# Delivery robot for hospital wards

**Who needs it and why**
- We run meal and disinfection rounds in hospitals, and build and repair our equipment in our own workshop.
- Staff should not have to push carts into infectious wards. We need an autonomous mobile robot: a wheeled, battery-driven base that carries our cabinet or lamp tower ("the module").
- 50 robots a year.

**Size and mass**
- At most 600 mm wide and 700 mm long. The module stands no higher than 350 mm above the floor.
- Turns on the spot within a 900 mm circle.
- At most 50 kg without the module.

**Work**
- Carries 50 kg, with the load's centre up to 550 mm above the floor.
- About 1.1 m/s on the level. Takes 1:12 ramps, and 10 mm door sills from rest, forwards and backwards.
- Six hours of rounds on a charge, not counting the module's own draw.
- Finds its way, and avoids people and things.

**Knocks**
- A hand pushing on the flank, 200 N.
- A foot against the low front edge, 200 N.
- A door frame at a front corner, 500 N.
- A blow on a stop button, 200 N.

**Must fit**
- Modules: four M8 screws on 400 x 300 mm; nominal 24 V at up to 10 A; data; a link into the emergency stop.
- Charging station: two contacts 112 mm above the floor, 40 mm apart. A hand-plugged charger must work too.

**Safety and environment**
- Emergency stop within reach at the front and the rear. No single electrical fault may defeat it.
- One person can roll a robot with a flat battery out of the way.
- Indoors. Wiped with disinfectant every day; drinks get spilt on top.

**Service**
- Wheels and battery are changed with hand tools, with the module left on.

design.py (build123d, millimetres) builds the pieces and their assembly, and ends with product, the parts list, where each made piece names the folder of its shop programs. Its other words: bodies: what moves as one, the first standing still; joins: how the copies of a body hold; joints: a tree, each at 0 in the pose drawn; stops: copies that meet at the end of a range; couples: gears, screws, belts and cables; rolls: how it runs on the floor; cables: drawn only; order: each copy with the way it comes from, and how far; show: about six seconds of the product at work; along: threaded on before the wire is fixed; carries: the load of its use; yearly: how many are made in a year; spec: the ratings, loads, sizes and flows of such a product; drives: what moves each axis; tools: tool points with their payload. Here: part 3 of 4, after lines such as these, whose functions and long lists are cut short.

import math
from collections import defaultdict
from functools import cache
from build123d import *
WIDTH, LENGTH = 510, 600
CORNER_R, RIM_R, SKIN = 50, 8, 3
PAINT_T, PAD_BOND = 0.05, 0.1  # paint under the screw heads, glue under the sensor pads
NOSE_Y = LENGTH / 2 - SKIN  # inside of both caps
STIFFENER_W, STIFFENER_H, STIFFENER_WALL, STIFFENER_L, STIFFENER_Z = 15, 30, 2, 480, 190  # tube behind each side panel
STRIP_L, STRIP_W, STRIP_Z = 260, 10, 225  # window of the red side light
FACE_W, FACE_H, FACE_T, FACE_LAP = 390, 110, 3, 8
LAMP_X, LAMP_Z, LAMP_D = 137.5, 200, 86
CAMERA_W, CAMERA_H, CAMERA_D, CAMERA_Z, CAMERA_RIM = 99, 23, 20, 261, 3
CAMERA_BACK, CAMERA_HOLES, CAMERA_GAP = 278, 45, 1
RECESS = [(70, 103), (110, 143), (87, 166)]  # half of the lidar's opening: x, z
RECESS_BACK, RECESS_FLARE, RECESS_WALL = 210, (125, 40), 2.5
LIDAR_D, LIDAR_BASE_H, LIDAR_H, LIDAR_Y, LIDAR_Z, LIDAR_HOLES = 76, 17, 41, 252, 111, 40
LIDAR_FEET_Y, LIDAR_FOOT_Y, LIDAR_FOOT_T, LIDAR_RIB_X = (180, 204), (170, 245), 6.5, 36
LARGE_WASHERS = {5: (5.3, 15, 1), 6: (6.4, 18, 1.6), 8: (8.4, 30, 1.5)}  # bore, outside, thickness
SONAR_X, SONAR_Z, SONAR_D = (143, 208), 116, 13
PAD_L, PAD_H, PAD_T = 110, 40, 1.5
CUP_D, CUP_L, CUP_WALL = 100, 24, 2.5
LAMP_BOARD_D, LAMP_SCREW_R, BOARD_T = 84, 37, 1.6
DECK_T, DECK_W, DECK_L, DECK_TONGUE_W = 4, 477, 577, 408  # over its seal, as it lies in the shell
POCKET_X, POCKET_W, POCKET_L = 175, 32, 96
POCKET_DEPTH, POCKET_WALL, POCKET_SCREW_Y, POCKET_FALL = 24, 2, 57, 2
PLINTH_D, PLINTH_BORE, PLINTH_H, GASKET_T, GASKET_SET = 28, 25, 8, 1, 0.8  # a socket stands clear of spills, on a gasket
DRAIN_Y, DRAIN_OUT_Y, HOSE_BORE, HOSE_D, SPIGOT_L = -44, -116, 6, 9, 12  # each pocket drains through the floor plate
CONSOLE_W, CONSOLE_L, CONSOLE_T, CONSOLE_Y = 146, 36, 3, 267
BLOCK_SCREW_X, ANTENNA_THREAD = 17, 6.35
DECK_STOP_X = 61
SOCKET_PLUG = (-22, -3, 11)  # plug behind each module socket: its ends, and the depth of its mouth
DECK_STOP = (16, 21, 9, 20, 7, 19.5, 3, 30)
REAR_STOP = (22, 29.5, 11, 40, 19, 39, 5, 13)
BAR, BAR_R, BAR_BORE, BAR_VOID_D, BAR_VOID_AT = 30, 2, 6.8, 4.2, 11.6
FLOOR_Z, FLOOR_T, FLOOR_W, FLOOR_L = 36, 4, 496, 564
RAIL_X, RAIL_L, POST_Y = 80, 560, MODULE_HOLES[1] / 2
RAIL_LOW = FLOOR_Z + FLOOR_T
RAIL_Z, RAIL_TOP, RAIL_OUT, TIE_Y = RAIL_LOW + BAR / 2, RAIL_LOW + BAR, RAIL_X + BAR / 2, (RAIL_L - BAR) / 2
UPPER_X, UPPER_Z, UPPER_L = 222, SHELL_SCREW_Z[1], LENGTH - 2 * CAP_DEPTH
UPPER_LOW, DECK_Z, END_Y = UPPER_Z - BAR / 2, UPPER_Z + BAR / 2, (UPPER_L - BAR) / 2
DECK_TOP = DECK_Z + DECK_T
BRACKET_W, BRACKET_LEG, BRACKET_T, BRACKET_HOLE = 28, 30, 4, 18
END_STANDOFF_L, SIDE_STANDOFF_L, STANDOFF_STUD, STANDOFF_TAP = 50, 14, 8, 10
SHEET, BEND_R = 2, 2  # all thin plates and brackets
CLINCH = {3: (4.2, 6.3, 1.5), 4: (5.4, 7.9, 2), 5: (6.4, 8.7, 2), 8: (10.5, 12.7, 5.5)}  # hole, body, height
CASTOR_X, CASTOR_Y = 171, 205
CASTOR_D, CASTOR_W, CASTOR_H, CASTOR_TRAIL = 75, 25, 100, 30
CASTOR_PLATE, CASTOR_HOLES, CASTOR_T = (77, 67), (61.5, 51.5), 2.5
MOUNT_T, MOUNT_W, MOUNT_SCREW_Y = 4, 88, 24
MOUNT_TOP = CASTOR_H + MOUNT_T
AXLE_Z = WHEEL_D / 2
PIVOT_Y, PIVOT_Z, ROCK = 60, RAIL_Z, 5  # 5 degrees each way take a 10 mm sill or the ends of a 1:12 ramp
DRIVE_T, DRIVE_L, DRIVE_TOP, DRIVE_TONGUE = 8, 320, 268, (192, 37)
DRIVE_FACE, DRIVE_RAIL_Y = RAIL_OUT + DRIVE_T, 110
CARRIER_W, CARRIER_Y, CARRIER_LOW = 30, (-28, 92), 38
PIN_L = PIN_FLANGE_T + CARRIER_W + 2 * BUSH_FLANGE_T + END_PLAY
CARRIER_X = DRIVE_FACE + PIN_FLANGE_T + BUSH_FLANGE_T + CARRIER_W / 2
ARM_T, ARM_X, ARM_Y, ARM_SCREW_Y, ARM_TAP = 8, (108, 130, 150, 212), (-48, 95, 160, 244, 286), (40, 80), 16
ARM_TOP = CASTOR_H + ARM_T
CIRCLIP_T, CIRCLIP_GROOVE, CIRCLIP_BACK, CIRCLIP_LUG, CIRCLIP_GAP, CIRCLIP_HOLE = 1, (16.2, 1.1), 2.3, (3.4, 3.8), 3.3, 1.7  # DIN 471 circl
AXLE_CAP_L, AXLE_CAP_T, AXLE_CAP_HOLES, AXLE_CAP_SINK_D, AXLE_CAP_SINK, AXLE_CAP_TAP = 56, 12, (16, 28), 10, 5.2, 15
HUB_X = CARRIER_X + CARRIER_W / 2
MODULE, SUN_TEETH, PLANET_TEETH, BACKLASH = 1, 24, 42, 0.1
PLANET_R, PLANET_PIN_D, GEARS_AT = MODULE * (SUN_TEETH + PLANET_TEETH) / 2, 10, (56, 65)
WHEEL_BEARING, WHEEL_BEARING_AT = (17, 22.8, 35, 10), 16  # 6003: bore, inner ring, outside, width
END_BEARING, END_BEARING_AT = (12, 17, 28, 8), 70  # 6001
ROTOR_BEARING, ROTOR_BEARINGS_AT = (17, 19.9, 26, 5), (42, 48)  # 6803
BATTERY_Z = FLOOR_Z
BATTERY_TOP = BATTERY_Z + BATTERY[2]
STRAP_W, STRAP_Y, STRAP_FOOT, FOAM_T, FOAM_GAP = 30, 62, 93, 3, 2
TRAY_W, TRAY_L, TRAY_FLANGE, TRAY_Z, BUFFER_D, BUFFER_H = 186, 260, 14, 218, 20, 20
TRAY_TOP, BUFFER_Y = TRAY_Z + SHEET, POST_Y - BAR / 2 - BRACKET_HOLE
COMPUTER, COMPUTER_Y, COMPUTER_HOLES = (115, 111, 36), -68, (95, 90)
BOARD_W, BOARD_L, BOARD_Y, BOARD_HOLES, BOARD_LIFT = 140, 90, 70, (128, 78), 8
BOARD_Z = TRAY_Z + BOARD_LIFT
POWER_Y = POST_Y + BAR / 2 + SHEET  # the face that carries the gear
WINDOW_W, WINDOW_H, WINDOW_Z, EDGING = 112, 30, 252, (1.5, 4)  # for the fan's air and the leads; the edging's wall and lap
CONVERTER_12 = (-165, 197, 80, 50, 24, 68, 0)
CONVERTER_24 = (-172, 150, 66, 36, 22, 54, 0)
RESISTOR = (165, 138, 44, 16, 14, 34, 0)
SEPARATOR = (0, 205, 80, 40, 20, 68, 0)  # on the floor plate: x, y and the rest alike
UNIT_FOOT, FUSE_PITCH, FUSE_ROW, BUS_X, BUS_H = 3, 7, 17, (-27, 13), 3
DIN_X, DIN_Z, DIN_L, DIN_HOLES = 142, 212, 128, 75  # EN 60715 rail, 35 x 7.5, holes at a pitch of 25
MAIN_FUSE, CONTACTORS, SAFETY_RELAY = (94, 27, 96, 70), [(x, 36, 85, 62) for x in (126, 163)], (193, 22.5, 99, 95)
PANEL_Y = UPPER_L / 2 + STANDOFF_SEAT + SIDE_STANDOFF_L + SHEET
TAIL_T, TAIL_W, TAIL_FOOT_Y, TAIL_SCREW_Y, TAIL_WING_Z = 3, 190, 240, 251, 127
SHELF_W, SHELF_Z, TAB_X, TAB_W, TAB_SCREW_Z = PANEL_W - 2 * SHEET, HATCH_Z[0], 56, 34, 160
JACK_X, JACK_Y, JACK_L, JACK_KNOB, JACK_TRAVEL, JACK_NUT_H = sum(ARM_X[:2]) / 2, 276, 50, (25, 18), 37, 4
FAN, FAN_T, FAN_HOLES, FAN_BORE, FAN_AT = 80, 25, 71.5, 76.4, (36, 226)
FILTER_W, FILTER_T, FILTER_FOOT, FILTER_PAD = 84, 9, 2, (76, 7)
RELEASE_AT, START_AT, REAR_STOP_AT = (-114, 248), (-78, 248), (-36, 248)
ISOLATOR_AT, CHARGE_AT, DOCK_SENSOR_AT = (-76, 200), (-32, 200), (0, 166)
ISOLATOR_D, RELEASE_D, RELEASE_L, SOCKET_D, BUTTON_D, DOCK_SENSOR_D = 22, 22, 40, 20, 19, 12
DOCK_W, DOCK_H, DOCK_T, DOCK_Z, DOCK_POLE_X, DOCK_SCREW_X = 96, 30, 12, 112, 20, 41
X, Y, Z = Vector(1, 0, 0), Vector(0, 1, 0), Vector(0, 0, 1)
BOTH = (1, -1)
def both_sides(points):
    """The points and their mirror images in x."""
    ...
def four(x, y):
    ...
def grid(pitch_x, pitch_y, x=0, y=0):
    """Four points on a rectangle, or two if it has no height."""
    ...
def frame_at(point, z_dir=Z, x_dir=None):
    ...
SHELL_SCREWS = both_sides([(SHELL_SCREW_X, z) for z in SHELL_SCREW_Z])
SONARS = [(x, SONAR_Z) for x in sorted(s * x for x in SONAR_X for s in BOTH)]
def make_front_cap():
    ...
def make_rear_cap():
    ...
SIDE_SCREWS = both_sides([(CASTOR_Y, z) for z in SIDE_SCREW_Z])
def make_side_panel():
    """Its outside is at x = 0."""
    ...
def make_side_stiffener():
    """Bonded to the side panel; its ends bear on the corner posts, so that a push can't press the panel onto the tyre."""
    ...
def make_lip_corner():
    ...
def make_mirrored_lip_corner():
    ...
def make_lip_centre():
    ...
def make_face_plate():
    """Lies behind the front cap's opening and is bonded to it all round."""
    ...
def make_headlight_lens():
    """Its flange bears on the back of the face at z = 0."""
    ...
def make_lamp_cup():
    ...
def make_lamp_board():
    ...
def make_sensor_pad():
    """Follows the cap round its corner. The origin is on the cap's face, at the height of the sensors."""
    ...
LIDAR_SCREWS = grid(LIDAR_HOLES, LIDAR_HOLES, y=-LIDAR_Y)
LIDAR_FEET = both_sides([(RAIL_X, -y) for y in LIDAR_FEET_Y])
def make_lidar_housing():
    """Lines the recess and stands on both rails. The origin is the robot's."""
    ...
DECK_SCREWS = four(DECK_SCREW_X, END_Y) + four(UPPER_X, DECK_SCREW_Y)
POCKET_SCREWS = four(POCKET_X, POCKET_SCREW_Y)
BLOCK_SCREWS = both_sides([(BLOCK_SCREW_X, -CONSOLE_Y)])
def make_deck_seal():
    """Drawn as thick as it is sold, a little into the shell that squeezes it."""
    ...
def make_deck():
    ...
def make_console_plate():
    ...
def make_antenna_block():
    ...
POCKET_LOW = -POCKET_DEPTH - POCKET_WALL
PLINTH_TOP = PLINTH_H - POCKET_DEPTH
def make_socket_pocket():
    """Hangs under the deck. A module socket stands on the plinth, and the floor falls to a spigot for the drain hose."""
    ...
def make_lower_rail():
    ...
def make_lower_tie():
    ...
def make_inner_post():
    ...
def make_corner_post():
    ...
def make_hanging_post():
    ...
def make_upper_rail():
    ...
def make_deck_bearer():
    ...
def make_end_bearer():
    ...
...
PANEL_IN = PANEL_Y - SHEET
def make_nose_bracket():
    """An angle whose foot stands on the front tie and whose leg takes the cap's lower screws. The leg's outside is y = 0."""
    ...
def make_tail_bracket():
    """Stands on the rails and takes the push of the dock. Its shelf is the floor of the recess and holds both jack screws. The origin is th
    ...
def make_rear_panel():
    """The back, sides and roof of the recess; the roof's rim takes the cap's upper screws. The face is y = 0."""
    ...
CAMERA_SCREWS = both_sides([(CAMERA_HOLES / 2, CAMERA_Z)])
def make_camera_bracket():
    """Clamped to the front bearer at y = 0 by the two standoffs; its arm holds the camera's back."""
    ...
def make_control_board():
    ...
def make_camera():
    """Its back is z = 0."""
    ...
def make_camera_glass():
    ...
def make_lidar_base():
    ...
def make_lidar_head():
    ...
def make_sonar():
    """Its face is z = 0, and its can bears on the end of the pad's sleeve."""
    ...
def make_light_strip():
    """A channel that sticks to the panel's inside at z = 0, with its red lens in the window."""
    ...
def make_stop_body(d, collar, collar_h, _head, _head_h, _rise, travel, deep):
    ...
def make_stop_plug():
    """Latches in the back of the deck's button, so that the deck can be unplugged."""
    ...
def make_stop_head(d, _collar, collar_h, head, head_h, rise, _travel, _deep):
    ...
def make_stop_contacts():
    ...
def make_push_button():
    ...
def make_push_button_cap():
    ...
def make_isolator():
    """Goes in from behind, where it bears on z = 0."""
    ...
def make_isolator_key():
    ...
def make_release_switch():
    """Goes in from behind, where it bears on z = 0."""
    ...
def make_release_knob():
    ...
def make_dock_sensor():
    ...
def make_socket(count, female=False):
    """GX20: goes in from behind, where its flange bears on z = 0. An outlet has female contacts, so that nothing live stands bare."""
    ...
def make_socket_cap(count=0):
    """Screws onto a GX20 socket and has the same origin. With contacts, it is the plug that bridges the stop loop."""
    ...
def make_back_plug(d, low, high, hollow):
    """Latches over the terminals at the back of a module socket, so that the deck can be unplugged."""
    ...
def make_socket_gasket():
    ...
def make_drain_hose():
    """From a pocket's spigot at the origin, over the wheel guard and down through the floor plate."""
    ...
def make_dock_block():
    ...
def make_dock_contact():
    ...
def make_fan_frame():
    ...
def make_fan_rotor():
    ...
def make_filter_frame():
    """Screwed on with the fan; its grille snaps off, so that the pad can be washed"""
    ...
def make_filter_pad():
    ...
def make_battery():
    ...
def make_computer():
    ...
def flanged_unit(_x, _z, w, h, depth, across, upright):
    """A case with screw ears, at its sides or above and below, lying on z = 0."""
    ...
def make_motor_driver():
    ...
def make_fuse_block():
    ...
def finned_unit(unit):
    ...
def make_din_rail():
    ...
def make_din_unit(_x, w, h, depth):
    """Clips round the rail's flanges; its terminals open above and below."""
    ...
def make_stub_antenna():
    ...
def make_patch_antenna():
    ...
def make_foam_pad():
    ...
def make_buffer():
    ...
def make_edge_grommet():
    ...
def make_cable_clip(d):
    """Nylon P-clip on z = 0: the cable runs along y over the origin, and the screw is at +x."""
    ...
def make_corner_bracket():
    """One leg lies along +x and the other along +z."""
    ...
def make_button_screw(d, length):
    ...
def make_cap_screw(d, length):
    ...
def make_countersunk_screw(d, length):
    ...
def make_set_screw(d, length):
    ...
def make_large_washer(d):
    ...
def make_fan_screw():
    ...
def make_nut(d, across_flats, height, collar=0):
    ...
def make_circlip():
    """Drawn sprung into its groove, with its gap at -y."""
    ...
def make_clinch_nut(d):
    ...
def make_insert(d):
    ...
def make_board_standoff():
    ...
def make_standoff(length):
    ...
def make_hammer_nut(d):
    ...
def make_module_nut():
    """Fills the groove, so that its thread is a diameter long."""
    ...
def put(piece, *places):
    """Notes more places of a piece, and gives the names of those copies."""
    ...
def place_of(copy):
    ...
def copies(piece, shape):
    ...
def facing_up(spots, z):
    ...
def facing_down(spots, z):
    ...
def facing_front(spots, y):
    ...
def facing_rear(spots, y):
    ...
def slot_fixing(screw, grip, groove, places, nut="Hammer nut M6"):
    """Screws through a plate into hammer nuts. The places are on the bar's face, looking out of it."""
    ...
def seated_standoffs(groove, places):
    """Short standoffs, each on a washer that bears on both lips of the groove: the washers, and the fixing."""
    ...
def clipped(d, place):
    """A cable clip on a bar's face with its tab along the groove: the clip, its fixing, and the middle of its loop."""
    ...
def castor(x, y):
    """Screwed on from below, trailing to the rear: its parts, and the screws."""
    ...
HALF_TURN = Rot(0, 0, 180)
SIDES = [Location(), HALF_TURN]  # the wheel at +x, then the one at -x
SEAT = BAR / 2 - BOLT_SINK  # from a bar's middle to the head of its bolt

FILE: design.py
def drive_unit(s):
    """One side's drive plate, rocker, hub motor and castors: the names of the copies, by their job. s is the sign of x."""
    out = X * s
    outward = lambda spots, x: [frame_at((s * x, y, z), out, Y * s) for y, z in spots]
    pivot = lambda x: outward([(PIVOT_Y, PIVOT_Z)], x)[0]
    carrier, hub, mount = Pos(s * CARRIER_X, 0, 0), *outward([(0, AXLE_Z)], HUB_X), frame_at((s * CASTOR_X, -CASTOR_Y, 0), Z, out)
    brackets = [frame_at((s * DRIVE_FACE, y, z - BRACKET_HOLE), Z, out) for y, z in (FRONT_BUMP_SCREW, REAR_BUMP_SCREW)]
    pin_end = DRIVE_FACE + PIN_L
    unit = {
        "plate": put("Drive plate", frame_at((s * (RAIL_OUT + DRIVE_T / 2) - DRIVE_T / 2, 0, 0), X, Y)),
        "fixing": slot_fixing("Screw M6x16", DRIVE_T, Y, outward(DRIVE_SCREWS[:2], RAIL_OUT)),
        "post fixing": slot_fixing("Screw M6x16", DRIVE_T, Z, outward([spot for spot in DRIVE_SCREWS[2:] if spot != REAR_BUMP_SCREW], RAIL_OUT)),
        "brackets": put("Corner bracket", *brackets),
        "front bracket screw": put("Screw M6x12", *outward([FRONT_BUMP_SCREW], DRIVE_FACE + BRACKET_T)),
        "rear bracket fixing": slot_fixing("Screw M6x20", DRIVE_T + BRACKET_T, Z, outward([REAR_BUMP_SCREW], RAIL_OUT)),
        "bumps": put("Bump stop", *[p * Pos(BRACKET_HOLE, 0, 0) for p in brackets]),
        "bump screws": put("Screw M6x10", *[p * Pos(BRACKET_HOLE, 0, BRACKET_T) for p in brackets]),
        "guard": put("Wheel guard", frame_at((s * DRIVE_FACE, 0, 0), Z, out)),
        "guard screws": put("Screw M6x10", *outward(GUARD_SCREWS, DRIVE_FACE + SHEET)),
        "pin": put("Pivot pin", pivot(DRIVE_FACE)),
        "pin bolt": put("Frame bolt", frame_at((s * (RAIL_X - SEAT), PIVOT_Y, PIVOT_Z), -out)),
        "pin washer": put("Large washer M8", pivot(pin_end)),
        "pin screw": put("Screw M8x20", pivot(pin_end + LARGE_WASHERS[8][2])),
        "carrier": put("Carrier", carrier),
        "bushes": put("Bush", *[carrier * frame_at((end * CARRIER_W / 2, PIVOT_Y, PIVOT_Z), X * end) for end in BOTH]),
        "arm": put("Rocker arm", frame_at((0, 0, CASTOR_H + ARM_T * (s < 0)), Z * s, out)),
        "arm screws": put("Screw M8x20", *[carrier * p for p in facing_up(ARM_SCREWS, ARM_TOP)]),
        "arm nuts": put("Clinch nut M8", *facing_up(grid(*CASTOR_HOLES, s * CASTOR_X, CASTOR_Y), ARM_TOP)),
        "cap": put("Axle cap", carrier * frame_at((0, 0, CLAMP_Z), -Z, X)),
        "cap screws": put("Cap screw M5x16", *[carrier * p for p in facing_down(grid(*AXLE_CAP_HOLES), CLAMP_Z - AXLE_CAP_T + AXLE_CAP_SINK)]),
        "circlip": put("Circlip", hub * Pos(0, 0, -CARRIER_W - CIRCLIP_T) * HALF_TURN),
        "mount": put("Castor mount", mount),
        "mount nuts": put("Clinch nut M8", *[mount * p for p in facing_up(CASTOR_BOLTS, MOUNT_TOP)]),
        "mount fixing": slot_fixing("Screw M6x12", MOUNT_T, Y, outward(grid(2 * MOUNT_SCREW_Y, 0, -CASTOR_Y, RAIL_Z), RAIL_OUT)),
        "clip": clipped(7, frame_at((s * (RAIL_X - BAR / 2), POST_Y, 96), -out, Z))}
    unit["front castor"], unit["front castor screws"] = castor(s * CASTOR_X, -CASTOR_Y)
    unit["rear castor"], unit["rear castor screws"] = castor(s * CASTOR_X, CASTOR_Y)
    bearings = lambda ring: [put(f"{kind} bearing {ring} ring", hub * Pos(0, 0, z))[0] for kind, z in (("Wheel", WHEEL_BEARING_AT), ("End", END_BEARING_AT))]
    rotor_bearings = lambda ring: put(f"Rotor bearing {ring} ring", *[hub * Pos(0, 0, z) for z in ROTOR_BEARINGS_AT])
    parts = lambda *pieces: [put(piece, hub)[0] for piece in pieces]
    unit["stator"] = parts("Hub axle", "Hub stator", "Hub key", "Hub planet plate", "Hub windings", "Hub brake", "Hub encoder") + bearings("inner") + rotor_bearings("inner")
    unit["rotor"] = parts("Hub rotor") + rotor_bearings("outer")
    unit["planets"] = put("Hub planet", *[hub * Rot(0, 0, a) * Pos(PLANET_R, 0, 0) * Rot(0, 0, 180 / PLANET_TEETH) for a in (0, 120, 240)])
    unit["wheel"] = parts("Tyre", "Hub ring gear", "Hub shell", "Hub cover", "Hub seal") + bearings("outer")
    return unit


DRIVES = {"left": drive_unit(1), "right": drive_unit(-1)}  # as the robot drives
harness_clips = [clipped(7, frame_at((s * 35, -POST_Y, UPPER_LOW), -Z, X * s)) for s in (-1, 1)]
stop_loop_clips = [clipped(4, frame_at((UPPER_X - BAR / 2 - 10, s * POST_Y, UPPER_LOW), -Z, -X)) for s in BOTH]

# Battery: it comes out downward on its tray, with slack in its leads to reach the plug
battery_tray = put("Battery tray", Pos(0, 0, BATTERY_Z - SHEET))
battery_tray_fixing = slot_fixing("Screw M6x14", FLOOR_T + SHEET, Y, facing_down(PAN_SCREWS, RAIL_LOW))
battery = put("Battery", Pos(0, 0, BATTERY_Z))
straps = put("Battery strap", *[Pos(0, s * STRAP_Y, RAIL_TOP) for s in BOTH])
foam_pads = put("Foam pad", *[Pos(0, s * STRAP_Y, BATTERY_TOP + FOAM_GAP) for s in BOTH])
strap_fixing = slot_fixing("Screw M6x10", SHEET, Y, facing_up(four(RAIL_X, STRAP_Y), RAIL_TOP))

# Electronics tray
buffers = put("Rubber mount", *facing_up(BUFFERS, TRAY_Z - BUFFER_H))
buffer_nuts = put("Lock nut M6", *facing_down(BUFFERS, TRAY_Z - BUFFER_H - BRACKET_T))
tray = put("Electronics tray", Pos(0, 0, TRAY_Z))
tray_screws = put("Screw M6x8", *facing_up(BUFFERS, TRAY_TOP))
computer = put("Computer", Pos(0, COMPUTER_Y, TRAY_TOP))
computer_screws = put("Screw M3x6", *facing_down(COMPUTER_SCREWS, TRAY_Z))
board_standoffs = put("Board standoff", *facing_up(BOARD_SCREWS, TRAY_Z))
control_board = put("Control board", Pos(0, BOARD_Y, BOARD_Z))
board_screws = put("Screw M3x6", *facing_up(BOARD_SCREWS, BOARD_Z + BOARD_T))

# Power plate
power_plate = put("Power plate", Pos(0, POWER_Y, 0))
power_fixing = slot_fixing("Screw M6x10", SHEET, Z, facing_rear(POWER_SCREWS, POWER_Y - SHEET))
power_nuts = put("Clinch nut M4", *facing_front(UNIT_SCREWS + DIN_SCREWS, POWER_Y - SHEET))
edge_grommet = put("Edge grommet", *facing_rear([(0, WINDOW_Z)], POWER_Y))
power_units = [put(piece, *facing_rear([unit[:2]], POWER_Y))[0] for piece, unit in POWER_UNITS.items()]
din_rail = put("Mounting rail", *facing_rear([(DIN_X, DIN_Z)], POWER_Y))
unit_fasteners = put("Screw M4x8", *facing_rear(UNIT_SCREWS, POWER_Y + UNIT_FOOT), *facing_rear(DIN_SCREWS, POWER_Y + 1))
din_units = [put(piece, *facing_rear([(unit[0], DIN_Z)], POWER_Y))[0]
             for piece, unit in (("Main fuse", MAIN_FUSE), *[("Contactor", unit) for unit in CONTACTORS], ("Safety relay", SAFETY_RELAY))]

# Tail bracket. Turned down, the jack screws rock the drive wheels off the floor, so that a dead robot rolls on its castors.
TAIL_IN = NOSE_Y - TAIL_T
tail_bracket = put("Tail bracket", Location())
tail_nuts = put("Clinch nut M5", *facing_front(LOW_SHELL_SCREWS, TAIL_IN), *facing_front(TAB_SCREWS, PANEL_IN - TAIL_T))
tail_fixing = slot_fixing("Screw M6x10", TAIL_T, Y, facing_up(TAIL_SCREWS, RAIL_TOP))
jack_nuts = put("Clinch nut M8", *facing_down(JACKS, SHELF_Z - TAIL_T))
jack_screws = put("Jack screw", *facing_up(JACKS, SHELF_Z + JACK_TRAVEL))
jack_collars = put("Thin nut M8", *facing_down(JACKS, SHELF_Z - TAIL_T - CLINCH[8][2]))  # locked on the screw's tip; parked, it is jammed against the clinch nut
dock = put("Dock block", *facing_rear([(0, DOCK_Z)], NOSE_Y)) + put("Dock contact", *facing_rear(DOCK_POLES, NOSE_Y))
dock_screws = put("Screw M4x10", *facing_front(DOCK_SCREWS, TAIL_IN))

# Rear panel
rear_panel = put("Rear panel", Pos(0, PANEL_Y, 0))
panel_nuts = put("Clinch nut M5", *facing_front(HIGH_SHELL_SCREWS, NOSE_Y - SHEET))
rear_standoffs = seated_standoffs(X, facing_rear(EAR_SCREWS, UPPER_L / 2))
panel_screws = put("Shell screw", *facing_rear(EAR_SCREWS + TAB_SCREWS, PANEL_Y))
fan = [put(piece, *facing_rear([FAN_AT], PANEL_IN - FAN_T))[0] for piece in ("Fan frame", "Fan rotor")]  # blows in, so that air leaves by the wheel wells
fan_filter = [put(piece, *facing_rear([FAN_AT], PANEL_Y))[0] for piece in ("Filter frame", "Filter pad")]

fan_screws = put("Fan screw", *facing_rear(FAN_SCREWS, PANEL_Y + FILTER_FOOT))
rear_stop = [put(f"Rear stop {part}", *facing_rear([REAR_STOP_AT], PANEL_Y))[0] for part in ("body", "head", "contacts")]
rear_stop_nut = put("Rear stop nut", *facing_front([REAR_STOP_AT], PANEL_IN))
start_button = [put(piece, *facing_rear([START_AT], PANEL_Y))[0] for piece in ("Push button", "Push button cap")]
start_button_nut = put("Push button nut", *facing_front([START_AT], PANEL_IN))
release = [put(piece, *facing_rear([RELEASE_AT], PANEL_IN))[0] for piece in ("Release switch", "Release switch knob")]
release_nut = put("Release switch nut", *facing_rear([RELEASE_AT], PANEL_Y))
isolator = [put(piece, *facing_rear([ISOLATOR_AT], PANEL_IN))[0] for piece in ("Main switch", "Main switch key")]
isolator_nut = put("Main switch nut", *facing_rear([ISOLATOR_AT], PANEL_Y))
charge_socket, charge_cap = [put(piece, *facing_rear([CHARGE_AT], PANEL_IN)) for piece in ("Charge socket", "Socket cap")]
charge_nut = put("Socket nut", *facing_rear([CHARGE_AT], PANEL_Y))
dock_sensor = put("Dock sensor", *facing_rear([DOCK_SENSOR_AT], PANEL_Y))
dock_sensor_nut = put("Dock sensor nut", *facing_front([DOCK_SENSOR_AT], PANEL_IN))

# Lidar and camera
nose_bracket = put("Nose bracket", HALF_TURN * Pos(0, NOSE_Y, 0))
nose_nuts = put("Clinch nut M5", *facing_rear(LOW_SHELL_SCREWS, SHEET - NOSE_Y))
nose_fixing = slot_fixing("Screw M6x10", SHEET, X, [HALF_TURN * p for p in facing_up(FOOT_SCREWS, RAIL_TOP)])
lidar_housing = put("Lidar housing", Location())
housing_washers = put("Large washer M6", *facing_up(LIDAR_FEET, RAIL_TOP + LIDAR_FOOT_T))
housing_fixing = slot_fixing("Screw M6x16", LIDAR_FOOT_T + LARGE_WASHERS[6][2], Y, facing_up(LIDAR_FEET, RAIL_TOP))
lidar = [put(piece, Pos(0, -LIDAR_Y, LIDAR_Z))[0] for piece in ("Lidar base", "Lidar head")]
lidar_screws = put("Screw M3x8", *facing_down(LIDAR_SCREWS, LIDAR_Z - 3))
PATCH_AT = Vector(0, 12 - LIDAR_Y - 30, RECESS[-1][1] + RECESS_WALL)
patch_antenna = put("Patch antenna", Pos(PATCH_AT))
camera_bracket = put("Camera bracket", Pos(0, -UPPER_L / 2, 0))
camera = [put(piece, *facing_front([(0, CAMERA_Z)], -CAMERA_BACK))[0] for piece in ("Camera", "Camera glass")]
camera_screws = put("Screw M3x6", *facing_rear(CAMERA_SCREWS, SHEET - CAMERA_BACK))
front_standoffs = slot_fixing("End standoff", SHEET, X, facing_front(HIGH_SHELL_SCREWS, -UPPER_L / 2), "Hammer nut M5")

# Skin
lip_corners = put("Lip corner", *SIDES) + put("Mirrored lip corner", *SIDES)
lip_centres = put("Lip centre", *SIDES)
lip_inserts = put("Insert M4", *facing_down(LIP_SCREWS, RAIL_LOW))
lip_screws = put("Screw M4x10", *facing_down(LIP_SCREWS, FLOOR_Z))
front_cap, rear_cap = put("Front cap", Pos(0, -LENGTH / 2, 0)), put("Rear cap", HALF_TURN * Pos(0, -LENGTH / 2, 0))
cap_screws = put("Shell screw", *facing_front(SHELL_SCREWS, -LENGTH / 2 - PAINT_T), *facing_rear(SHELL_SCREWS, LENGTH / 2 + PAINT_T))
FACE_BACK = FACE_T - NOSE_Y
face_plate = put("Face plate", *facing_front([(0, 0)], FACE_BACK))
lamp_places = facing_front([(s * LAMP_X, LAMP_Z) for s in (-1, 1)], FACE_BACK)
lenses, lamp_cups = put("Headlight lens", *lamp_places), put("Lamp cup", *lamp_places)
lamp_boards = put("Lamp board", *[p * Pos(0, 0, -CUP_L - BOARD_T) for p in lamp_places])
lamp_holes = [p * Rot(0, 0, a) * frame_at((LAMP_SCREW_R, 0, -CUP_L), -Z) for p in lamp_places for a in (0, 120, 240)]
lamp_inserts, lamp_screws = put("Insert M3", *lamp_holes), put("Screw M3x6", *[p * Pos(0, 0, BOARD_T) for p in lamp_holes])
sensor_pads = put("Sensor pad", *[side * Pos(0, -LENGTH / 2, SONAR_Z) * Rot(0, a, 0) for side in SIDES for a in (180, 0)])
sonars = put("Ultrasonic sensor", *[side * p for side in SIDES for p in facing_front(SONARS, -LENGTH / 2 - PAD_T)])
side_panels = put("Side panel", *[side * Pos(WIDTH / 2, 0, 0) for side in SIDES])
stiffeners = put("Side stiffener", *[side * frame_at((WIDTH / 2 - SKIN - STIFFENER_W / 2, 0, STIFFENER_Z), Y, X) for side in SIDES])
light_strips = put("Red light strip", *[side * frame_at((WIDTH / 2 - SKIN, 0, STRIP_Z), X, Y) for side in SIDES])
side_standoffs = seated_standoffs(Z, [side * frame_at((UPPER_X + BAR / 2, y, z), X) for side in SIDES for y, z in SIDE_SCREWS])
side_screws = put("Shell screw", *[side * frame_at((WIDTH / 2, y, z), X) for side in SIDES for y, z in SIDE_SCREWS])

# Deck
deck, deck_seal = put("Deck", Pos(0, 0, DECK_Z)), put("Deck seal", Pos(0, 0, DECK_Z))
deck_fixings = [slot_fixing("Deck screw", DECK_T, groove, facing_up(spots, DECK_Z), "Hammer nut M5") for groove, spots in ((X, DECK_SCREWS[:4]), (Y, DECK_SCREWS[4:]))]
pockets = put("Socket pocket", *facing_up(both_sides([(POCKET_X, 0)]), DECK_Z))
pocket_inserts, pocket_screws = put("Insert M4", *facing_up(POCKET_SCREWS, DECK_Z)), put("Countersunk screw M4x10", *facing_up(POCKET_SCREWS, DECK_TOP))
hoses = put("Drain hose", *facing_up(both_sides([(POCKET_X, DRAIN_Y)]), DECK_Z + POCKET_LOW))
SOCKET_Z = DECK_Z + PLINTH_TOP - POCKET_WALL - GASKET_SET
socket_places = facing_up(both_sides([(POCKET_X, 0)]), SOCKET_Z)
module_sockets, back_plugs = [[put(f"Module {kind} {part}", p)[0] for kind, p in zip(("signal", "power"), socket_places)] for part in ("socket", "plug")]
socket_gaskets = put("Socket gasket", *socket_places)
module_socket_nuts = put("Socket nut", *facing_up(both_sides([(POCKET_X, 0)]), DECK_Z + PLINTH_TOP))
socket_caps = put("Bridging plug", socket_places[0]) + put("Socket cap", socket_places[1])
CONSOLE_TOP = DECK_TOP + CONSOLE_T
console = put("Console plate", Pos(0, -CONSOLE_Y, DECK_TOP))
antenna_block = put("Antenna block", Pos(0, -CONSOLE_Y, CONSOLE_TOP))
block_inserts, block_screws = put("Insert M3", *facing_down(BLOCK_SCREWS, CONSOLE_TOP)), put("Screw M3x12", *facing_down(BLOCK_SCREWS, DECK_Z))
stub_antenna, antenna_nut = put("Stub antenna", Pos(0, -CONSOLE_Y, DECK_TOP)), put("Antenna nut", *facing_down([(0, -CONSOLE_Y)], DECK_Z))
deck_stop = [put(f"Deck stop {part}", Pos(DECK_STOP_X, -CONSOLE_Y, CONSOLE_TOP))[0] for part in ("body", "head")]
deck_stop_plug = put("Deck stop plug", place_of(deck_stop[0]))
deck_stop_nut = put("Deck stop nut", *facing_down([(DECK_STOP_X, -CONSOLE_Y)], DECK_Z))

if __name__ == "__main__":
    assembly = Compound(children=[
        *copies("Front cap", make_front_cap()),  # Front cap
        *copies("Rear cap", make_rear_cap()),  # Rear cap
        *copies("Side panel", make_side_panel()),  # Side panel
        *copies("Side stiffener", make_side_stiffener()),  # Side stiffener
        *copies("Lip corner", make_lip_corner()),  # Lip corner
        *copies("Mirrored lip corner", make_mirrored_lip_corner()),  # Mirrored lip corner
        *copies("Lip centre", make_lip_centre()),  # Lip centre
        *copies("Face plate", make_face_plate()),  # Face plate
        *copies("Headlight lens", make_headlight_lens()),  # Headlight lens
        *copies("Lamp cup", make_lamp_cup()),  # Lamp cup
        *copies("Lamp board", make_lamp_board()),  # Lamp board
        *copies("Sensor pad", make_sensor_pad()),  # Sensor pad
        *copies("Lidar housing", make_lidar_housing()),  # Lidar housing
        *copies("Deck", make_deck()),  # Deck
        *copies("Console plate", make_console_plate()),  # Console plate
        *copies("Antenna block", make_antenna_block()),  # Antenna block
        *copies("Socket pocket", make_socket_pocket()),  # Socket pocket
        *copies("Lower rail", make_lower_rail()),  # Lower rail
        *copies("Lower tie", make_lower_tie()),  # Lower tie
        *copies("Inner post", make_inner_post()),  # Inner post
        *copies("Corner post", make_corner_post()),  # Corner post
        *copies("Hanging post", make_hanging_post()),  # Hanging post
        *copies("Upper rail", make_upper_rail()),  # Upper rail
        *copies("Deck bearer", make_deck_bearer()),  # Deck bearer
        *copies("End bearer", make_end_bearer()),  # End bearer
        *copies("Floor plate", make_floor_plate()),  # Floor plate
        *copies("Castor mount", make_castor_mount()),  # Castor mount
        *copies("Drive plate", make_drive_plate()),  # Drive plate
        *copies("Pivot pin", make_pivot_pin()),  # Pivot pin
        *copies("Carrier", make_carrier()),  # Carrier
        *copies("Axle cap", make_axle_cap()),  # Axle cap
        *copies("Rocker arm", make_rocker_arm()),  # Rocker arm
        *copies("Wheel guard", make_wheel_guard()),  # Wheel guard
        *copies("Battery tray", make_battery_tray()),  # Battery tray
        *copies("Battery strap", make_battery_strap()),  # Battery strap
        *copies("Electronics tray", make_electronics_tray()),  # Electronics tray
        *copies("Power plate", make_power_plate()),  # Power plate
        *copies("Rear panel", make_rear_panel()),  # Rear panel
        *copies("Tail bracket", make_tail_bracket()),  # Tail bracket
        *copies("Nose bracket", make_nose_bracket()),  # Nose bracket
        *copies("Camera bracket", make_camera_bracket()),  # Camera bracket
        *copies("Control board", make_control_board()),  # Control board
        *copies("Hub axle", make_hub_axle()),  # Hub axle
        *copies("Hub key", make_hub_key()),  # Hub key
        *copies("Hub planet plate", make_hub_planet_plate()),  # Hub planet plate
        *copies("Hub stator", make_hub_stator()),  # Hub stator
        *copies("Hub windings", make_hub_windings()),  # Hub windings
        *copies("Hub brake", make_hub_brake()),  # Hub brake
        *copies("Hub encoder", make_hub_encoder()),  # Hub encoder
        *copies("Hub rotor", make_hub_rotor()),  # Hub rotor
        *copies("Hub planet", make_hub_planet()),  # Hub planet
        *copies("Hub ring gear", make_hub_ring_gear()),  # Hub ring gear
        *copies("Hub shell", make_hub_shell()),  # Hub shell
        *copies("Hub cover", make_hub_cover()),  # Hub cover
        *copies("Hub seal", make_hub_seal()),  # Hub seal
        *copies("Tyre", make_tyre()),  # Tyre
        *copies("Wheel bearing inner ring", make_inner_ring(*WHEEL_BEARING)),  # Wheel bearing inner ring
        *copies("Wheel bearing outer ring", make_outer_ring(*WHEEL_BEARING)),  # Wheel bearing outer ring
        *copies("End bearing inner ring", make_inner_ring(*END_BEARING)),  # End bearing inner ring
        *copies("End bearing outer ring", make_outer_ring(*END_BEARING)),  # End bearing outer ring
        *copies("Rotor bearing inner ring", make_inner_ring(*ROTOR_BEARING)),  # Rotor bearing inner ring
        *copies("Rotor bearing outer ring", make_outer_ring(*ROTOR_BEARING)),  # Rotor bearing outer ring
        *copies("Castor plate", make_castor_plate()),  # Castor plate
        *copies("Castor fork", make_castor_fork()),  # Castor fork
        *copies("Castor wheel", make_castor_wheel()),  # Castor wheel
        *copies("Bush", make_bush()),  # Bush
        *copies("Bump stop", make_bump_stop()),  # Bump stop
        *copies("Jack screw", make_jack_screw()),  # Jack screw
        *copies("Camera", make_camera()),  # Camera
        *copies("Camera glass", make_camera_glass()),  # Camera glass
        *copies("Lidar base", make_lidar_base()),  # Lidar base
        *copies("Lidar head", make_lidar_head()),  # Lidar head
        *copies("Ultrasonic sensor", make_sonar()),  # Ultrasonic sensor
        *copies("Red light strip", make_light_strip()),  # Red light strip
        *copies("Stub antenna", make_stub_antenna()),  # Stub antenna
        *copies("Antenna nut", make_nut(ANTENNA_THREAD, 8, 2)),  # Antenna nut
        *copies("Patch antenna", make_patch_antenna()),  # Patch antenna
        *copies("Deck stop body", make_stop_body(*DECK_STOP)),  # Deck stop body
        *copies("Deck stop head", make_stop_head(*DECK_STOP)),  # Deck stop head
        *copies("Deck stop plug", make_stop_plug()),  # Deck stop plug
        *copies("Deck stop nut", make_nut(16, 19, 3)),  # Deck stop nut
        *copies("Rear stop body", make_stop_body(*REAR_STOP)),  # Rear stop body
        *copies("Rear stop head", make_stop_head(*REAR_STOP)),  # Rear stop head
        *copies("Rear stop contacts", make_stop_contacts()),  # Rear stop contacts
        *copies("Rear stop nut", make_nut(22, 26, 6)),  # Rear stop nut
        *copies("Push button", make_push_button()),  # Push button
        *copies("Push button cap", make_push_button_cap()),  # Push button cap
        *copies("Push button nut", make_nut(BUTTON_D, 22, 3)),  # Push button nut
        *copies("Release switch", make_release_switch()),  # Release switch
        *copies("Release switch knob", make_release_knob()),  # Release switch knob
        *copies("Release switch nut", make_nut(RELEASE_D, 26, 4)),  # Release switch nut
        *copies("Main switch", make_isolator()),  # Main switch
        *copies("Main switch key", make_isolator_key()),  # Main switch key
        *copies("Main switch nut", make_nut(ISOLATOR_D, 28, 5)),  # Main switch nut
        *copies("Charge socket", make_socket(3)),  # Charge socket
        *copies("Module power socket", make_socket(2, female=True)),  # Module power socket
        *copies("Module signal socket", make_socket(8)),  # Module signal socket
        *copies("Module power plug", make_back_plug(SOCKET_D + 3, *SOCKET_PLUG)),  # Module power plug
        *copies("Module signal plug", make_back_plug(SOCKET_D + 3, *SOCKET_PLUG)),  # Module signal plug
        *copies("Bridging plug", make_socket_cap(8)),  # Bridging plug
        *copies("Socket cap", make_socket_cap()),  # Socket cap
        *copies("Socket nut", make_nut(SOCKET_D, 23, 2)),  # Socket nut
        *copies("Socket gasket", make_socket_gasket()),  # Socket gasket
        *copies("Drain hose", make_drain_hose()),  # Drain hose
        *copies("Deck seal", make_deck_seal()),  # Deck seal
        *copies("Dock block", make_dock_block()),  # Dock block
        *copies("Dock contact", make_dock_contact()),  # Dock contact
        *copies("Dock sensor", make_dock_sensor()),  # Dock sensor
        *copies("Dock sensor nut", make_nut(DOCK_SENSOR_D, 17, 4)),  # Dock sensor nut
        *copies("Fan frame", make_fan_frame()),  # Fan frame
        *copies("Fan rotor", make_fan_rotor()),  # Fan rotor
        *copies("Filter frame", make_filter_frame()),  # Filter frame
        *copies("Filter pad", make_filter_pad()),  # Filter pad
        *copies("Battery", make_battery()),  # Battery
        *copies("Computer", make_computer()),  # Computer
        *copies("Motor driver", make_motor_driver()),  # Motor driver
        *copies("Fuse block", make_fuse_block()),  # Fuse block
        *copies("Converter 12 V", finned_unit(CONVERTER_12)),  # Converter 12 V
        *copies("Converter 24 V", finned_unit(CONVERTER_24)),  # Converter 24 V
        *copies("Charge separator", finned_unit(SEPARATOR)),  # Charge separator
        *copies("Precharge resistor", flanged_unit(*RESISTOR)),  # Precharge resistor
        *copies("Mounting rail", make_din_rail()),  # Mounting rail
        *copies("Main fuse", make_din_unit(*MAIN_FUSE)),  # Main fuse
        *copies("Contactor", make_din_unit(*CONTACTORS[0])),  # Contactor
        *copies("Safety relay", make_din_unit(*SAFETY_RELAY)),  # Safety relay
        *copies("Foam pad", make_foam_pad()),  # Foam pad
        *copies("Rubber mount", make_buffer()),  # Rubber mount
        *copies("Edge grommet", make_edge_grommet()),  # Edge grommet
        *copies("Cable clip 7", make_cable_clip(7)),  # Cable clip 7
        *copies("Cable clip 4", make_cable_clip(4)),  # Cable clip 4
        *copies("Corner bracket", make_corner_bracket()),  # Corner bracket
        *copies("Hammer nut M6", make_hammer_nut(6)),  # Hammer nut M6
        *copies("Hammer nut M5", make_hammer_nut(5)),  # Hammer nut M5
        *copies("Hammer nut M4", make_hammer_nut(4)),  # Hammer nut M4
        *copies("Module nut", make_module_nut()),  # Module nut
        *copies("End standoff", make_standoff(END_STANDOFF_L)),  # End standoff
        *copies("Side standoff", make_standoff(SIDE_STANDOFF_L)),  # Side standoff
        *copies("Board standoff", make_board_standoff()),  # Board standoff
        *copies("Module plug", make_set_screw(8, 12)),  # Module plug
        *copies("Frame bolt", make_cap_screw(8, 40)),  # Frame bolt
        *copies("Cap screw M5x16", make_cap_screw(5, 16)),  # Cap screw M5x16
        *copies("Shell screw", make_button_screw(5, 10)),  # Shell screw
        *copies("Deck screw", make_countersunk_screw(5, 12)),  # Deck screw
        *copies("Countersunk screw M4x10", make_countersunk_screw(4, 10)),  # Countersunk screw M4x10
        *copies("Screw M8x20", make_button_screw(8, 20)),  # Screw M8x20
        *copies("Screw M8x16", make_button_screw(8, 16)),  # Screw M8x16
        *copies("Screw M6x20", make_button_screw(6, 20)),  # Screw M6x20
        *copies("Screw M6x16", make_button_screw(6, 16)),  # Screw M6x16
        *copies("Screw M6x14", make_button_screw(6, 14)),  # Screw M6x14
        *copies("Screw M6x12", make_button_screw(6, 12)),  # Screw M6x12
        *copies("Screw M6x10", make_button_screw(6, 10)),  # Screw M6x10
        *copies("Screw M6x8", make_button_screw(6, 8)),  # Screw M6x8
        *copies("Screw M4x10", make_button_screw(4, 10)),  # Screw M4x10
        *copies("Screw M4x8", make_button_screw(4, 8)),  # Screw M4x8
        *copies("Screw M3x12", make_button_screw(3, 12)),  # Screw M3x12
        *copies("Screw M3x8", make_button_screw(3, 8)),  # Screw M3x8
        *copies("Screw M3x6", make_button_screw(3, 6)),  # Screw M3x6
        *copies("Circlip", make_circlip()),  # Circlip
        *copies("Large washer M8", make_large_washer(8)),  # Large washer M8
        *copies("Large washer M6", make_large_washer(6)),  # Large washer M6
        *copies("Large washer M5", make_large_washer(5)),  # Large washer M5
        *copies("Fan screw", make_fan_screw()),  # Fan screw
        *copies("Thin nut M8", make_nut(8, 13, JACK_NUT_H)),  # Thin nut M8
        *copies("Lock nut M6", make_nut(6, 10, 5.2, 1.8)),  # Lock nut M6
        *copies("Clinch nut M8", make_clinch_nut(8)),  # Clinch nut M8
        *copies("Clinch nut M5", make_clinch_nut(5)),  # Clinch nut M5
        *copies("Clinch nut M4", make_clinch_nut(4)),  # Clinch nut M4
        *copies("Insert M4", make_insert(4)),  # Insert M4
        *copies("Insert M3", make_insert(3)),  # Insert M3
    ])


# ================================================================ Parts list
WHITE, BLACK = "#ecebe9 paint", "#0e0e10 plastic"
SHEET_ALLOY, BAR_ALLOY = "aluminium 5052-H32", "aluminium 6061-T6"
PITCH = {3: 0.5, 4: 0.7, 5: 0.8, 6: 1, 8: 1.25}
HUB_MOTOR = "geared hub motor 165 x 50, 24 V 200 W, 15 N m, planetary 4.5:1, with 24 V spring brake, Hall sensors and 1024 line encoder"
CASTOR = "swivel castor, top plate 77 x 67, 75 x 25 polyurethane, 75 kg"
CAMERA = "stereo depth camera 99 x 23 x 20, USB 3, 5 V 0.7 A"
LIDAR = "lidar scanner 76 x 41, 12 m, 10 Hz, with its motor, 5 V 0.6 A"
ANTENNA = "Wi-Fi stub antenna 2.4/5 GHz, SMA bulkhead"
DECK_BUTTON = "emergency stop button 16 mm, 20 mm head, twist release, 2 NC, with a keyed plug at its back"
MUSHROOM = "emergency stop mushroom switch, 22 mm hole, head 40, twist to release, two NC contacts, 6 A"
PUSH_BUTTON = "stainless momentary push switch, 19 mm hole, two NO contacts, 24 V 3 A"
ISOLATOR = "battery isolator switch 22 mm, 48 V 100 A"
RELEASE = "rotary cam switch, 22 mm hole, two positions, maintained, four changeover poles, 24 V 10 A"
POWER_SOCKET = "keyed round panel socket M20, 2 female poles, 15 A, sealed, with a keyed plug at its back"
SIGNAL_SOCKET = "keyed round panel socket M20, 8 poles, 5 A, sealed, with a keyed plug at its back"
DOCK_SENSOR = "infrared receiver for the dock's beacon, M12, left and right zone, 5 V 10 mA, with lead and plug"
FILTER = "fan filter 80 mm with a washable foam pad"
DOCK = "docking contact block, 2 poles, 20 A"
FAN_UNIT = "axial fan with brushless motor, 80 x 25, 24 V 2 W, 64 m3/h"


def made(material, finish):
    return {"material": material, "finish": finish}


def bought(name, material, finish, grams, *threads):
    return {"bought": name, "material": material, "finish": finish, "grams": grams, "threads": list(threads)}


def thread(male, d, pitch, start, end, x=0, y=0):
    return {"male": male, "d": d, "pitch": pitch, "from": [x, y, start], "to": [x, y, end]}


def female(d, spots, start, end):
    return [thread(False, d, PITCH[d], start, end, x, y) for x, y in spots]


def standoff(length, grams):
    return bought(f"male-female hexagon standoff M5 x {length} + {STANDOFF_STUD}, 8 across flats, brass", "brass", "nickel", grams,
                  thread(True, 5, PITCH[5], 0, -STANDOFF_STUD), thread(False, 5, PITCH[5], length, length - STANDOFF_TAP))


PIECES = {
    "Front cap": made("ABS", WHITE),
    "Rear cap": made("ABS", WHITE),
    "Side panel": made("ABS", WHITE),
    "Side stiffener": made("aluminium 6063-T6", "aluminium"),
    "Lip corner": made("PA12", WHITE),
    "Mirrored lip corner": made("PA12", WHITE),
    "Lip centre": made("PA12", WHITE),
    "Face plate": made("acrylic", BLACK),
    "Headlight lens": made("acrylic", "#fff6e0 plastic"),
    "Lamp cup": made("PA12", "white plastic"),
    "Lamp board": made("FR4", "white"),
    "Sensor pad": made("PA12", WHITE),
    "Lidar housing": made("PA12", BLACK),
    "Deck": made(SHEET_ALLOY, "#4b505f paint"),
    "Console plate": made("acrylic", "#38141e plastic"),
    "Antenna block": made("PA12", BLACK),
    "Socket pocket": made("PA12", "#0e0e10 paint"),
    "Lower rail": made("aluminium 6063-T6", "aluminium"),
    "Lower tie": made("aluminium 6063-T6", "aluminium"),
    "Inner post": made("aluminium 6063-T6", "aluminium"),
    "Corner post": made("aluminium 6063-T6", "aluminium"),
    "Hanging post": made("aluminium 6063-T6", "aluminium"),
    "Upper rail": made("aluminium 6063-T6", "aluminium"),
    "Deck bearer": made("aluminium 6063-T6", "aluminium"),
    "End bearer": made("aluminium 6063-T6", "aluminium"),
    "Floor plate": made(SHEET_ALLOY, "black paint"),
    "Castor mount": made("mild steel S235", "zinc steel"),
    "Drive plate": made(BAR_ALLOY, "aluminium"),
    "Pivot pin": made("stainless steel 303", "stainless steel"),
    "Carrier": made(BAR_ALLOY, "aluminium"),
    "Axle cap": made(BAR_ALLOY, "aluminium"),
    "Rocker arm": made(BAR_ALLOY, "aluminium"),
    "Wheel guard": made(SHEET_ALLOY, "aluminium"),
    "Battery tray": made("steel DC01", "zinc steel"),
    "Battery strap": made("steel DC01", "zinc steel"),
    "Electronics tray": made(SHEET_ALLOY, "aluminium"),
    "Power plate": made(SHEET_ALLOY, "aluminium"),
    "Rear panel": made(SHEET_ALLOY, "#4b505f paint"),
    "Tail bracket": made(SHEET_ALLOY, "#4b505f paint"),
    "Nose bracket": made(SHEET_ALLOY, "aluminium"),
    "Camera bracket": made(SHEET_ALLOY, "aluminium"),
    "Control board": made("FR4", "green"),
    "Hub axle": bought(HUB_MOTOR, "steel C45", "steel", 150),
    "Hub key": bought(HUB_MOTOR, "steel C45", "steel", 2),
    "Hub planet plate": bought(HUB_MOTOR, "case-hardened steel", "steel", 185),
    "Hub stator": bought(HUB_MOTOR, "laminated silicon steel", "steel", 520),
    "Hub windings": bought(HUB_MOTOR, "copper", "copper", 300),
    "Hub brake": bought(HUB_MOTOR, "mild steel S235", "zinc steel", 240),
    "Hub encoder": bought(HUB_MOTOR, "FR4", "green", 25),
    "Hub rotor": bought(HUB_MOTOR, "steel with neodymium magnets", "nickel", 520),
    "Hub planet": bought(HUB_MOTOR, "case-hardened steel", "steel", 90),
    "Hub ring gear": bought(HUB_MOTOR, "case-hardened steel", "blackened steel", 175),
    "Hub shell": bought(HUB_MOTOR, "aluminium A380", "dark grey paint", 490),
    "Hub cover": bought(HUB_MOTOR, "aluminium A380", "dark grey paint", 170),
    "Hub seal": bought(HUB_MOTOR, "rubber NBR", "black rubber", 3),
    "Tyre": bought(HUB_MOTOR, "rubber", "black rubber", 410),
    "Wheel bearing inner ring": bought(HUB_MOTOR, "bearing steel 100Cr6", "steel", 14),
    "Wheel bearing outer ring": bought(HUB_MOTOR, "bearing steel 100Cr6", "steel", 25),
    "End bearing inner ring": bought(HUB_MOTOR, "bearing steel 100Cr6", "steel", 7),
    "End bearing outer ring": bought(HUB_MOTOR, "bearing steel 100Cr6", "steel", 15),
    "Rotor bearing inner ring": bought(HUB_MOTOR, "bearing steel 100Cr6", "steel", 3),
    "Rotor bearing outer ring": bought(HUB_MOTOR, "bearing steel 100Cr6", "steel", 5),
    "Castor plate": bought(CASTOR, "zinc steel", "zinc steel", 153),
    "Castor fork": bought(CASTOR, "zinc steel", "blackened steel", 194),
    "Castor wheel": bought(CASTOR, "rubber", "black rubber", 87),
    "Bush": bought("flanged composite bush 20 x 23 x 11.5, flange 30", "mild steel strip with sintered bronze and PTFE lining", "tin-plated steel", 12),
    "Bump stop": bought("polyurethane bump stop 20 x 15, one tapped hole M6, 90 Shore A", "polyurethane rubber", "black rubber", 11, thread(False, 6, 1, 0, -7)),
    "Jack screw": bought("knurled thumb screw M8 x 50, plastic knob 25, oval point", "stainless steel 304", BLACK, 24, thread(True, 8, PITCH[8], 0, -JACK_L)),
    "Camera": bought(CAMERA, "aluminium", "aluminium", 66, *female(3, grid(CAMERA_HOLES, 0), 0, 5)),
    "Camera glass": bought(CAMERA, "glass", BLACK, 6),
    "Lidar base": bought(LIDAR, "ABS", BLACK, 110, *female(3, grid(LIDAR_HOLES, LIDAR_HOLES), 0, 6)),
    "Lidar head": bought(LIDAR, "ABS", BLACK, 80),
    "Ultrasonic sensor": bought("ultrasonic rangefinder 40 kHz, 13 mm, 5 V 8 mA, with lead and plug", "ABS", BLACK, 6),
    "Red light strip": bought("red LED strip lamp in channel, 276 mm, 24 V 2.4 W, self-adhesive", "PC", "#e8281e plastic", 45),
    "Stub antenna": bought(ANTENNA, "brass", BLACK, 8, thread(True, ANTENNA_THREAD, 0.7, 0, -11)),
    "Antenna nut": bought(ANTENNA, "brass", "brass", 0.5, thread(False, ANTENNA_THREAD, 0.7, 0, 2)),
    "Patch antenna": bought("Wi-Fi patch antenna 2.4/5 GHz, self-adhesive, with coaxial lead", "FR4", BLACK, 4),
    "Deck stop body": bought(DECK_BUTTON, "pa6", BLACK, 12, thread(True, 16, 1, 0, -DECK_STOP[-1])),
    "Deck stop head": bought(DECK_BUTTON, "pa6", "#8c1428 plastic", 3),
    "Deck stop plug": bought(DECK_BUTTON, "pa6", "grey plastic", 4),
    "Deck stop nut": bought(DECK_BUTTON, "pa6", "grey plastic", 1, thread(False, 16, 1, 0, 3)),
    "Rear stop body": bought(MUSHROOM, "pa6", "yellow plastic", 14, thread(True, 22, 1.5, 0, -REAR_STOP[-1])),
    "Rear stop head": bought(MUSHROOM, "pa6", "red plastic", 14),
    "Rear stop contacts": bought(MUSHROOM, "pa6", "grey plastic", 28),
    "Rear stop nut": bought(MUSHROOM, "pa6", "grey plastic", 4, thread(False, 22, 1.5, 0, 6)),
    "Push button": bought(PUSH_BUTTON, "stainless steel 304", "stainless steel", 22, thread(True, BUTTON_D, 1, 0, -16)),
    "Push button cap": bought(PUSH_BUTTON, "stainless steel 304", "stainless steel", 3.6),
    "Push button nut": bought(PUSH_BUTTON, "brass", "nickel", 4, thread(False, BUTTON_D, 1, 0, 3)),
    "Release switch": bought(RELEASE, "pa6", "grey plastic", 65, thread(True, RELEASE_D, 1.5, 0, 9)),
    "Release switch knob": bought(RELEASE, "pa6", BLACK, 6),
    "Release switch nut": bought(RELEASE, "pa6", BLACK, 2, thread(False, RELEASE_D, 1.5, 0, 4)),
    "Main switch": bought(ISOLATOR, "pa6", BLACK, 110, thread(True, ISOLATOR_D, 1.5, 0, 14)),
    "Main switch key": bought(ISOLATOR, "pa6", "red plastic", 10),
    "Main switch nut": bought(ISOLATOR, "pa6", BLACK, 3, thread(False, ISOLATOR_D, 1.5, 0, 5)),
    "Charge socket": bought("keyed round panel socket M20, 3 poles, 10 A", "zinc", "nickel", 19, thread(True, SOCKET_D, 1, 0, 13)),
    "Module power socket": bought(POWER_SOCKET, "zinc", "nickel", 19, thread(True, SOCKET_D, 1, 0, 13)),
    "Module signal socket": bought(SIGNAL_SOCKET, "zinc", "nickel", 19, thread(True, SOCKET_D, 1, 0, 13)),
    "Module power plug": bought(POWER_SOCKET, "pa6", BLACK, 8),
    "Module signal plug": bought(SIGNAL_SOCKET, "pa6", BLACK, 8),
    "Bridging plug": bought("bridging plug for the 8 pole M20 socket, links both stop channels, sealed", "zinc", BLACK, 14, thread(False, SOCKET_D, 1, 5, 13)),
    "Socket cap": bought("screw-on sealing cap for an M20 x 1 socket", "pa6", BLACK, 3, thread(False, SOCKET_D, 1, 5, 13)),
    "Socket nut": bought("panel nut M20x1, 23 across flats", "brass", "nickel", 2.4, thread(False, SOCKET_D, 1, 0, 2)),

    "Socket gasket": bought("flat gasket 20 x 24 x 1", "rubber EPDM", "black rubber", 0.2),
    "Drain hose": bought("silicone hose 6 x 9, 290 long", "silicone", "clear", 12),
    "Deck seal": bought("self-adhesive silicone sponge strip 3 x 4, 2.1 m long", "silicone foam", "#4b505f rubber", 15),
    "Dock block": bought(DOCK, "pa6", BLACK, 40, *female(4, grid(2 * DOCK_SCREW_X, 0), 0, 8)),
    "Dock contact": bought(DOCK, "brass", "brass", 15),
    "Dock sensor": bought(DOCK_SENSOR, "ABS", BLACK, 8, thread(True, DOCK_SENSOR_D, 1, 0, -24)),
    "Dock sensor nut": bought(DOCK_SENSOR, "pa6", BLACK, 1, thread(False, DOCK_SENSOR_D, 1, 0, 4)),
    "Fan frame": bought(FAN_UNIT, "pbt, glass-filled", BLACK, 44),
    "Fan rotor": bought(FAN_UNIT, "pbt, glass-filled", "dark grey plastic", 30),
    "Filter frame": bought(FILTER, "ABS", BLACK, 14),
    "Filter pad": bought(FILTER, "foam", "dark grey rubber", 1),
    "Battery": bought("LiFePO4 battery pack 25.6 V 30 Ah, 60 A, with protection board (BMS), thermistor, charge gauge on isolated CAN and a switched charge port fused at 15 A", "ABS", "#23262b plastic", 7000),
    "Computer": bought("fanless mini computer 12 V 35 W, Wi-Fi, USB 3", "aluminium", "dark grey paint", 620, *female(3, grid(*COMPUTER_HOLES), 0, 6)),
    "Motor driver": bought("dual hub servo driver 24 V, 2 x 15 A, 30 A peak, CAN, brake output with its own supply terminal, own logic supply, two safe torque off inputs", "aluminium", "black paint", 450),
    "Fuse block": bought("blade fuse block 8-way with negative bus, 32 V 100 A", "PBT", BLACK, 160),
    "Converter 12 V": bought("DC-DC converter 24 V to 12 V 6 A, potted", "aluminium", "aluminium", 150),
    "Converter 24 V": bought("DC-DC converter 18-36 V to regulated 24 V 3 A, potted", "aluminium", "aluminium", 90),
    "Charge separator": bought("two-input charge separator, ideal diodes fused at 10 A each, 32 V, with a charger-present contact, potted", "aluminium", "aluminium", 95),
    "Precharge resistor": bought("aluminium-housed resistor 10 ohm 25 W", "aluminium", "brass", 16),
    "Mounting rail": bought("DIN rail EN 60715 35 x 7.5 x 128", "zinc steel", "zinc steel", 44),
    "Main fuse": bought("fuse holder 14 x 51 with 40 A DC fuse, clip for DIN rail", "pa6", "light grey plastic", 120),
    "Contactor": bought("DC contactor 63 A, 2 NO and a mirror contact, coil 24 V 2 W, clip for DIN rail", "pa6", "grey plastic", 260),
    "Safety relay": bought("safety relay, two channels, monitored start, feedback loop, four safety outputs, 24 V 2 W, clip for DIN rail", "pa6", "yellow plastic", 190),
    "Foam pad": bought("self-adhesive foam strip 100 x 25 x 3", "foam", "black rubber", 1),
    "Rubber mount": bought("rubber buffer mount 20 x 20 M6, stud 18 mm and tapped hole", "zinc steel", "black rubber", 20, thread(True, 6, 1, 0, -18), thread(False, 6, 1, BUFFER_H, BUFFER_H - 7)),
    "Edge grommet": {**bought("rubber edge grommet strip for 2 mm sheet, 260 long", "rubber", "black rubber", 8), "flexible": True},
    "Cable clip 7": {**bought("nylon P-clip 7 mm, 10 wide, M4, black", "pa6", "black plastic", 0.7), "flexible": True},
    "Cable clip 4": {**bought("nylon P-clip 4 mm, 10 wide, M4, black", "pa6", "black plastic", 0.55), "flexible": True},
    "Corner bracket": bought("corner bracket for profile 30, slot 8, die-cast", "aluminium A380", "aluminium", 22),
    "Hammer nut M6": bought("hammer nut with retaining spring for profile 30, slot 8, M6, steel", "mild steel", "zinc steel", 3.2, thread(False, 6, PITCH[6], 1.6, -4.2)),
    "Hammer nut M5": bought("hammer nut with retaining spring for profile 30, slot 8, M5, steel", "mild steel", "zinc steel", 3.2, thread(False, 5, PITCH[5], 1.6, -4.2)),
    "Hammer nut M4": bought("hammer nut with retaining spring for profile 30, slot 8, M4, steel", "mild steel", "zinc steel", 3.2, thread(False, 4, PITCH[4], 1.6, -4.2)),
    "Module nut": bought("heavy slide-in T-slot nut for profile 30, slot 8, M8, steel", "mild steel", "zinc steel", 8, thread(False, 8, 1.25, 1.8, -6.3)),
    "End standoff": standoff(END_STANDOFF_L, 21),
    "Side standoff": standoff(SIDE_STANDOFF_L, 6),
    "Board standoff": {"bought": "STANDOFF M3x8"},
    "Module plug": {"bought": "ISO4026 M8x12", "finish": "blackened steel"},
    "Frame bolt": {"bought": "ISO4762 M8x40"},
    "Cap screw M5x16": {"bought": "ISO4762 M5x16"},
    "Shell screw": {"bought": "ISO7380 M5x10", "finish": "blackened steel"},
    "Deck screw": {"bought": "ISO10642 M5x12", "finish": "blackened steel"},
    "Countersunk screw M4x10": {"bought": "ISO10642 M4x10", "finish": "blackened steel"},
    "Screw M8x20": {"bought": "ISO7380 M8x20"},
    "Screw M8x16": {"bought": "ISO7380 M8x16"},
    "Screw M6x20": {"bought": "ISO7380 M6x20"},
    "Screw M6x16": {"bought": "ISO7380 M6x16"},
    "Screw M6x14": {"bought": "ISO7380 M6x14"},
    "Screw M6x12": {"bought": "ISO7380 M6x12"},
    "Screw M6x10": {"bought": "ISO7380 M6x10"},
    "Screw M6x8": {"bought": "ISO7380 M6x8"},
    "Screw M4x10": {"bought": "ISO7380 M4x10"},
    "Screw M4x8": {"bought": "ISO7380 M4x8"},
    "Screw M3x12": {"bought": "ISO7380 M3x12"},
    "Screw M3x8": {"bought": "ISO7380 M3x8"},
    "Screw M3x6": {"bought": "ISO7380 M3x6"},
    "Circlip": bought("shaft circlip DIN 471 17 x 1, groove 16.2 x 1.1", "spring steel", "blackened spring steel", 0.833),
    "Large washer M8": bought("penny washer M8, 8.4 x 30 x 1.5", "zinc steel", "zinc steel", 7.7),
    "Large washer M6": bought("large washer ISO 7093 M6, 6.4 x 18 x 1.6", "zinc steel", "zinc steel", 2.8),
    "Large washer M5": bought("large washer ISO 7093 M5, 5.3 x 15 x 1", "zinc steel", "zinc steel", 1.2),
    "Fan screw": {"bought": "TAPPING 4.8x13"},
    "Thin nut M8": {"bought": "ISO4035 M8"},
    "Lock nut M6": {"bought": "ISO7040 M6"},
    "Clinch nut M8": bought("self-clinching nut M8, for a 10.5 hole", "zinc steel", "zinc steel", 3.5, thread(False, 8, PITCH[8], CLINCH[8][2], -0.9)),
    "Clinch nut M5": {"bought": "CLINCH M5"},
    "Clinch nut M4": {"bought": "CLINCH M4"},
    "Insert M4": {"bought": "INSERT M4x6"},
    "Insert M3": {"bought": "INSERT M3x4"},
}
for name, piece in PIECES.items():
    if "bought" not in piece:
        piece["folder"] = name.lower().replace(" ", "_")


# ================================================================ Axes
def joint(name, kind, on, moves, at, axis, **more):
    return {"name": name, "type": kind, "on": on, "moves": moves, "at": at, "axis": axis, **more}


bodies, joints, stops, couples, drives, wheels = {"frame": []}, [], [], [], [], []
JACK_ROCK = round(math.degrees(math.atan((SHELF_Z - JACK_L - ARM_TOP) / (JACK_Y - PIVOT_Y))), 1) - 0.1  # lifts the drive wheel 7 mm
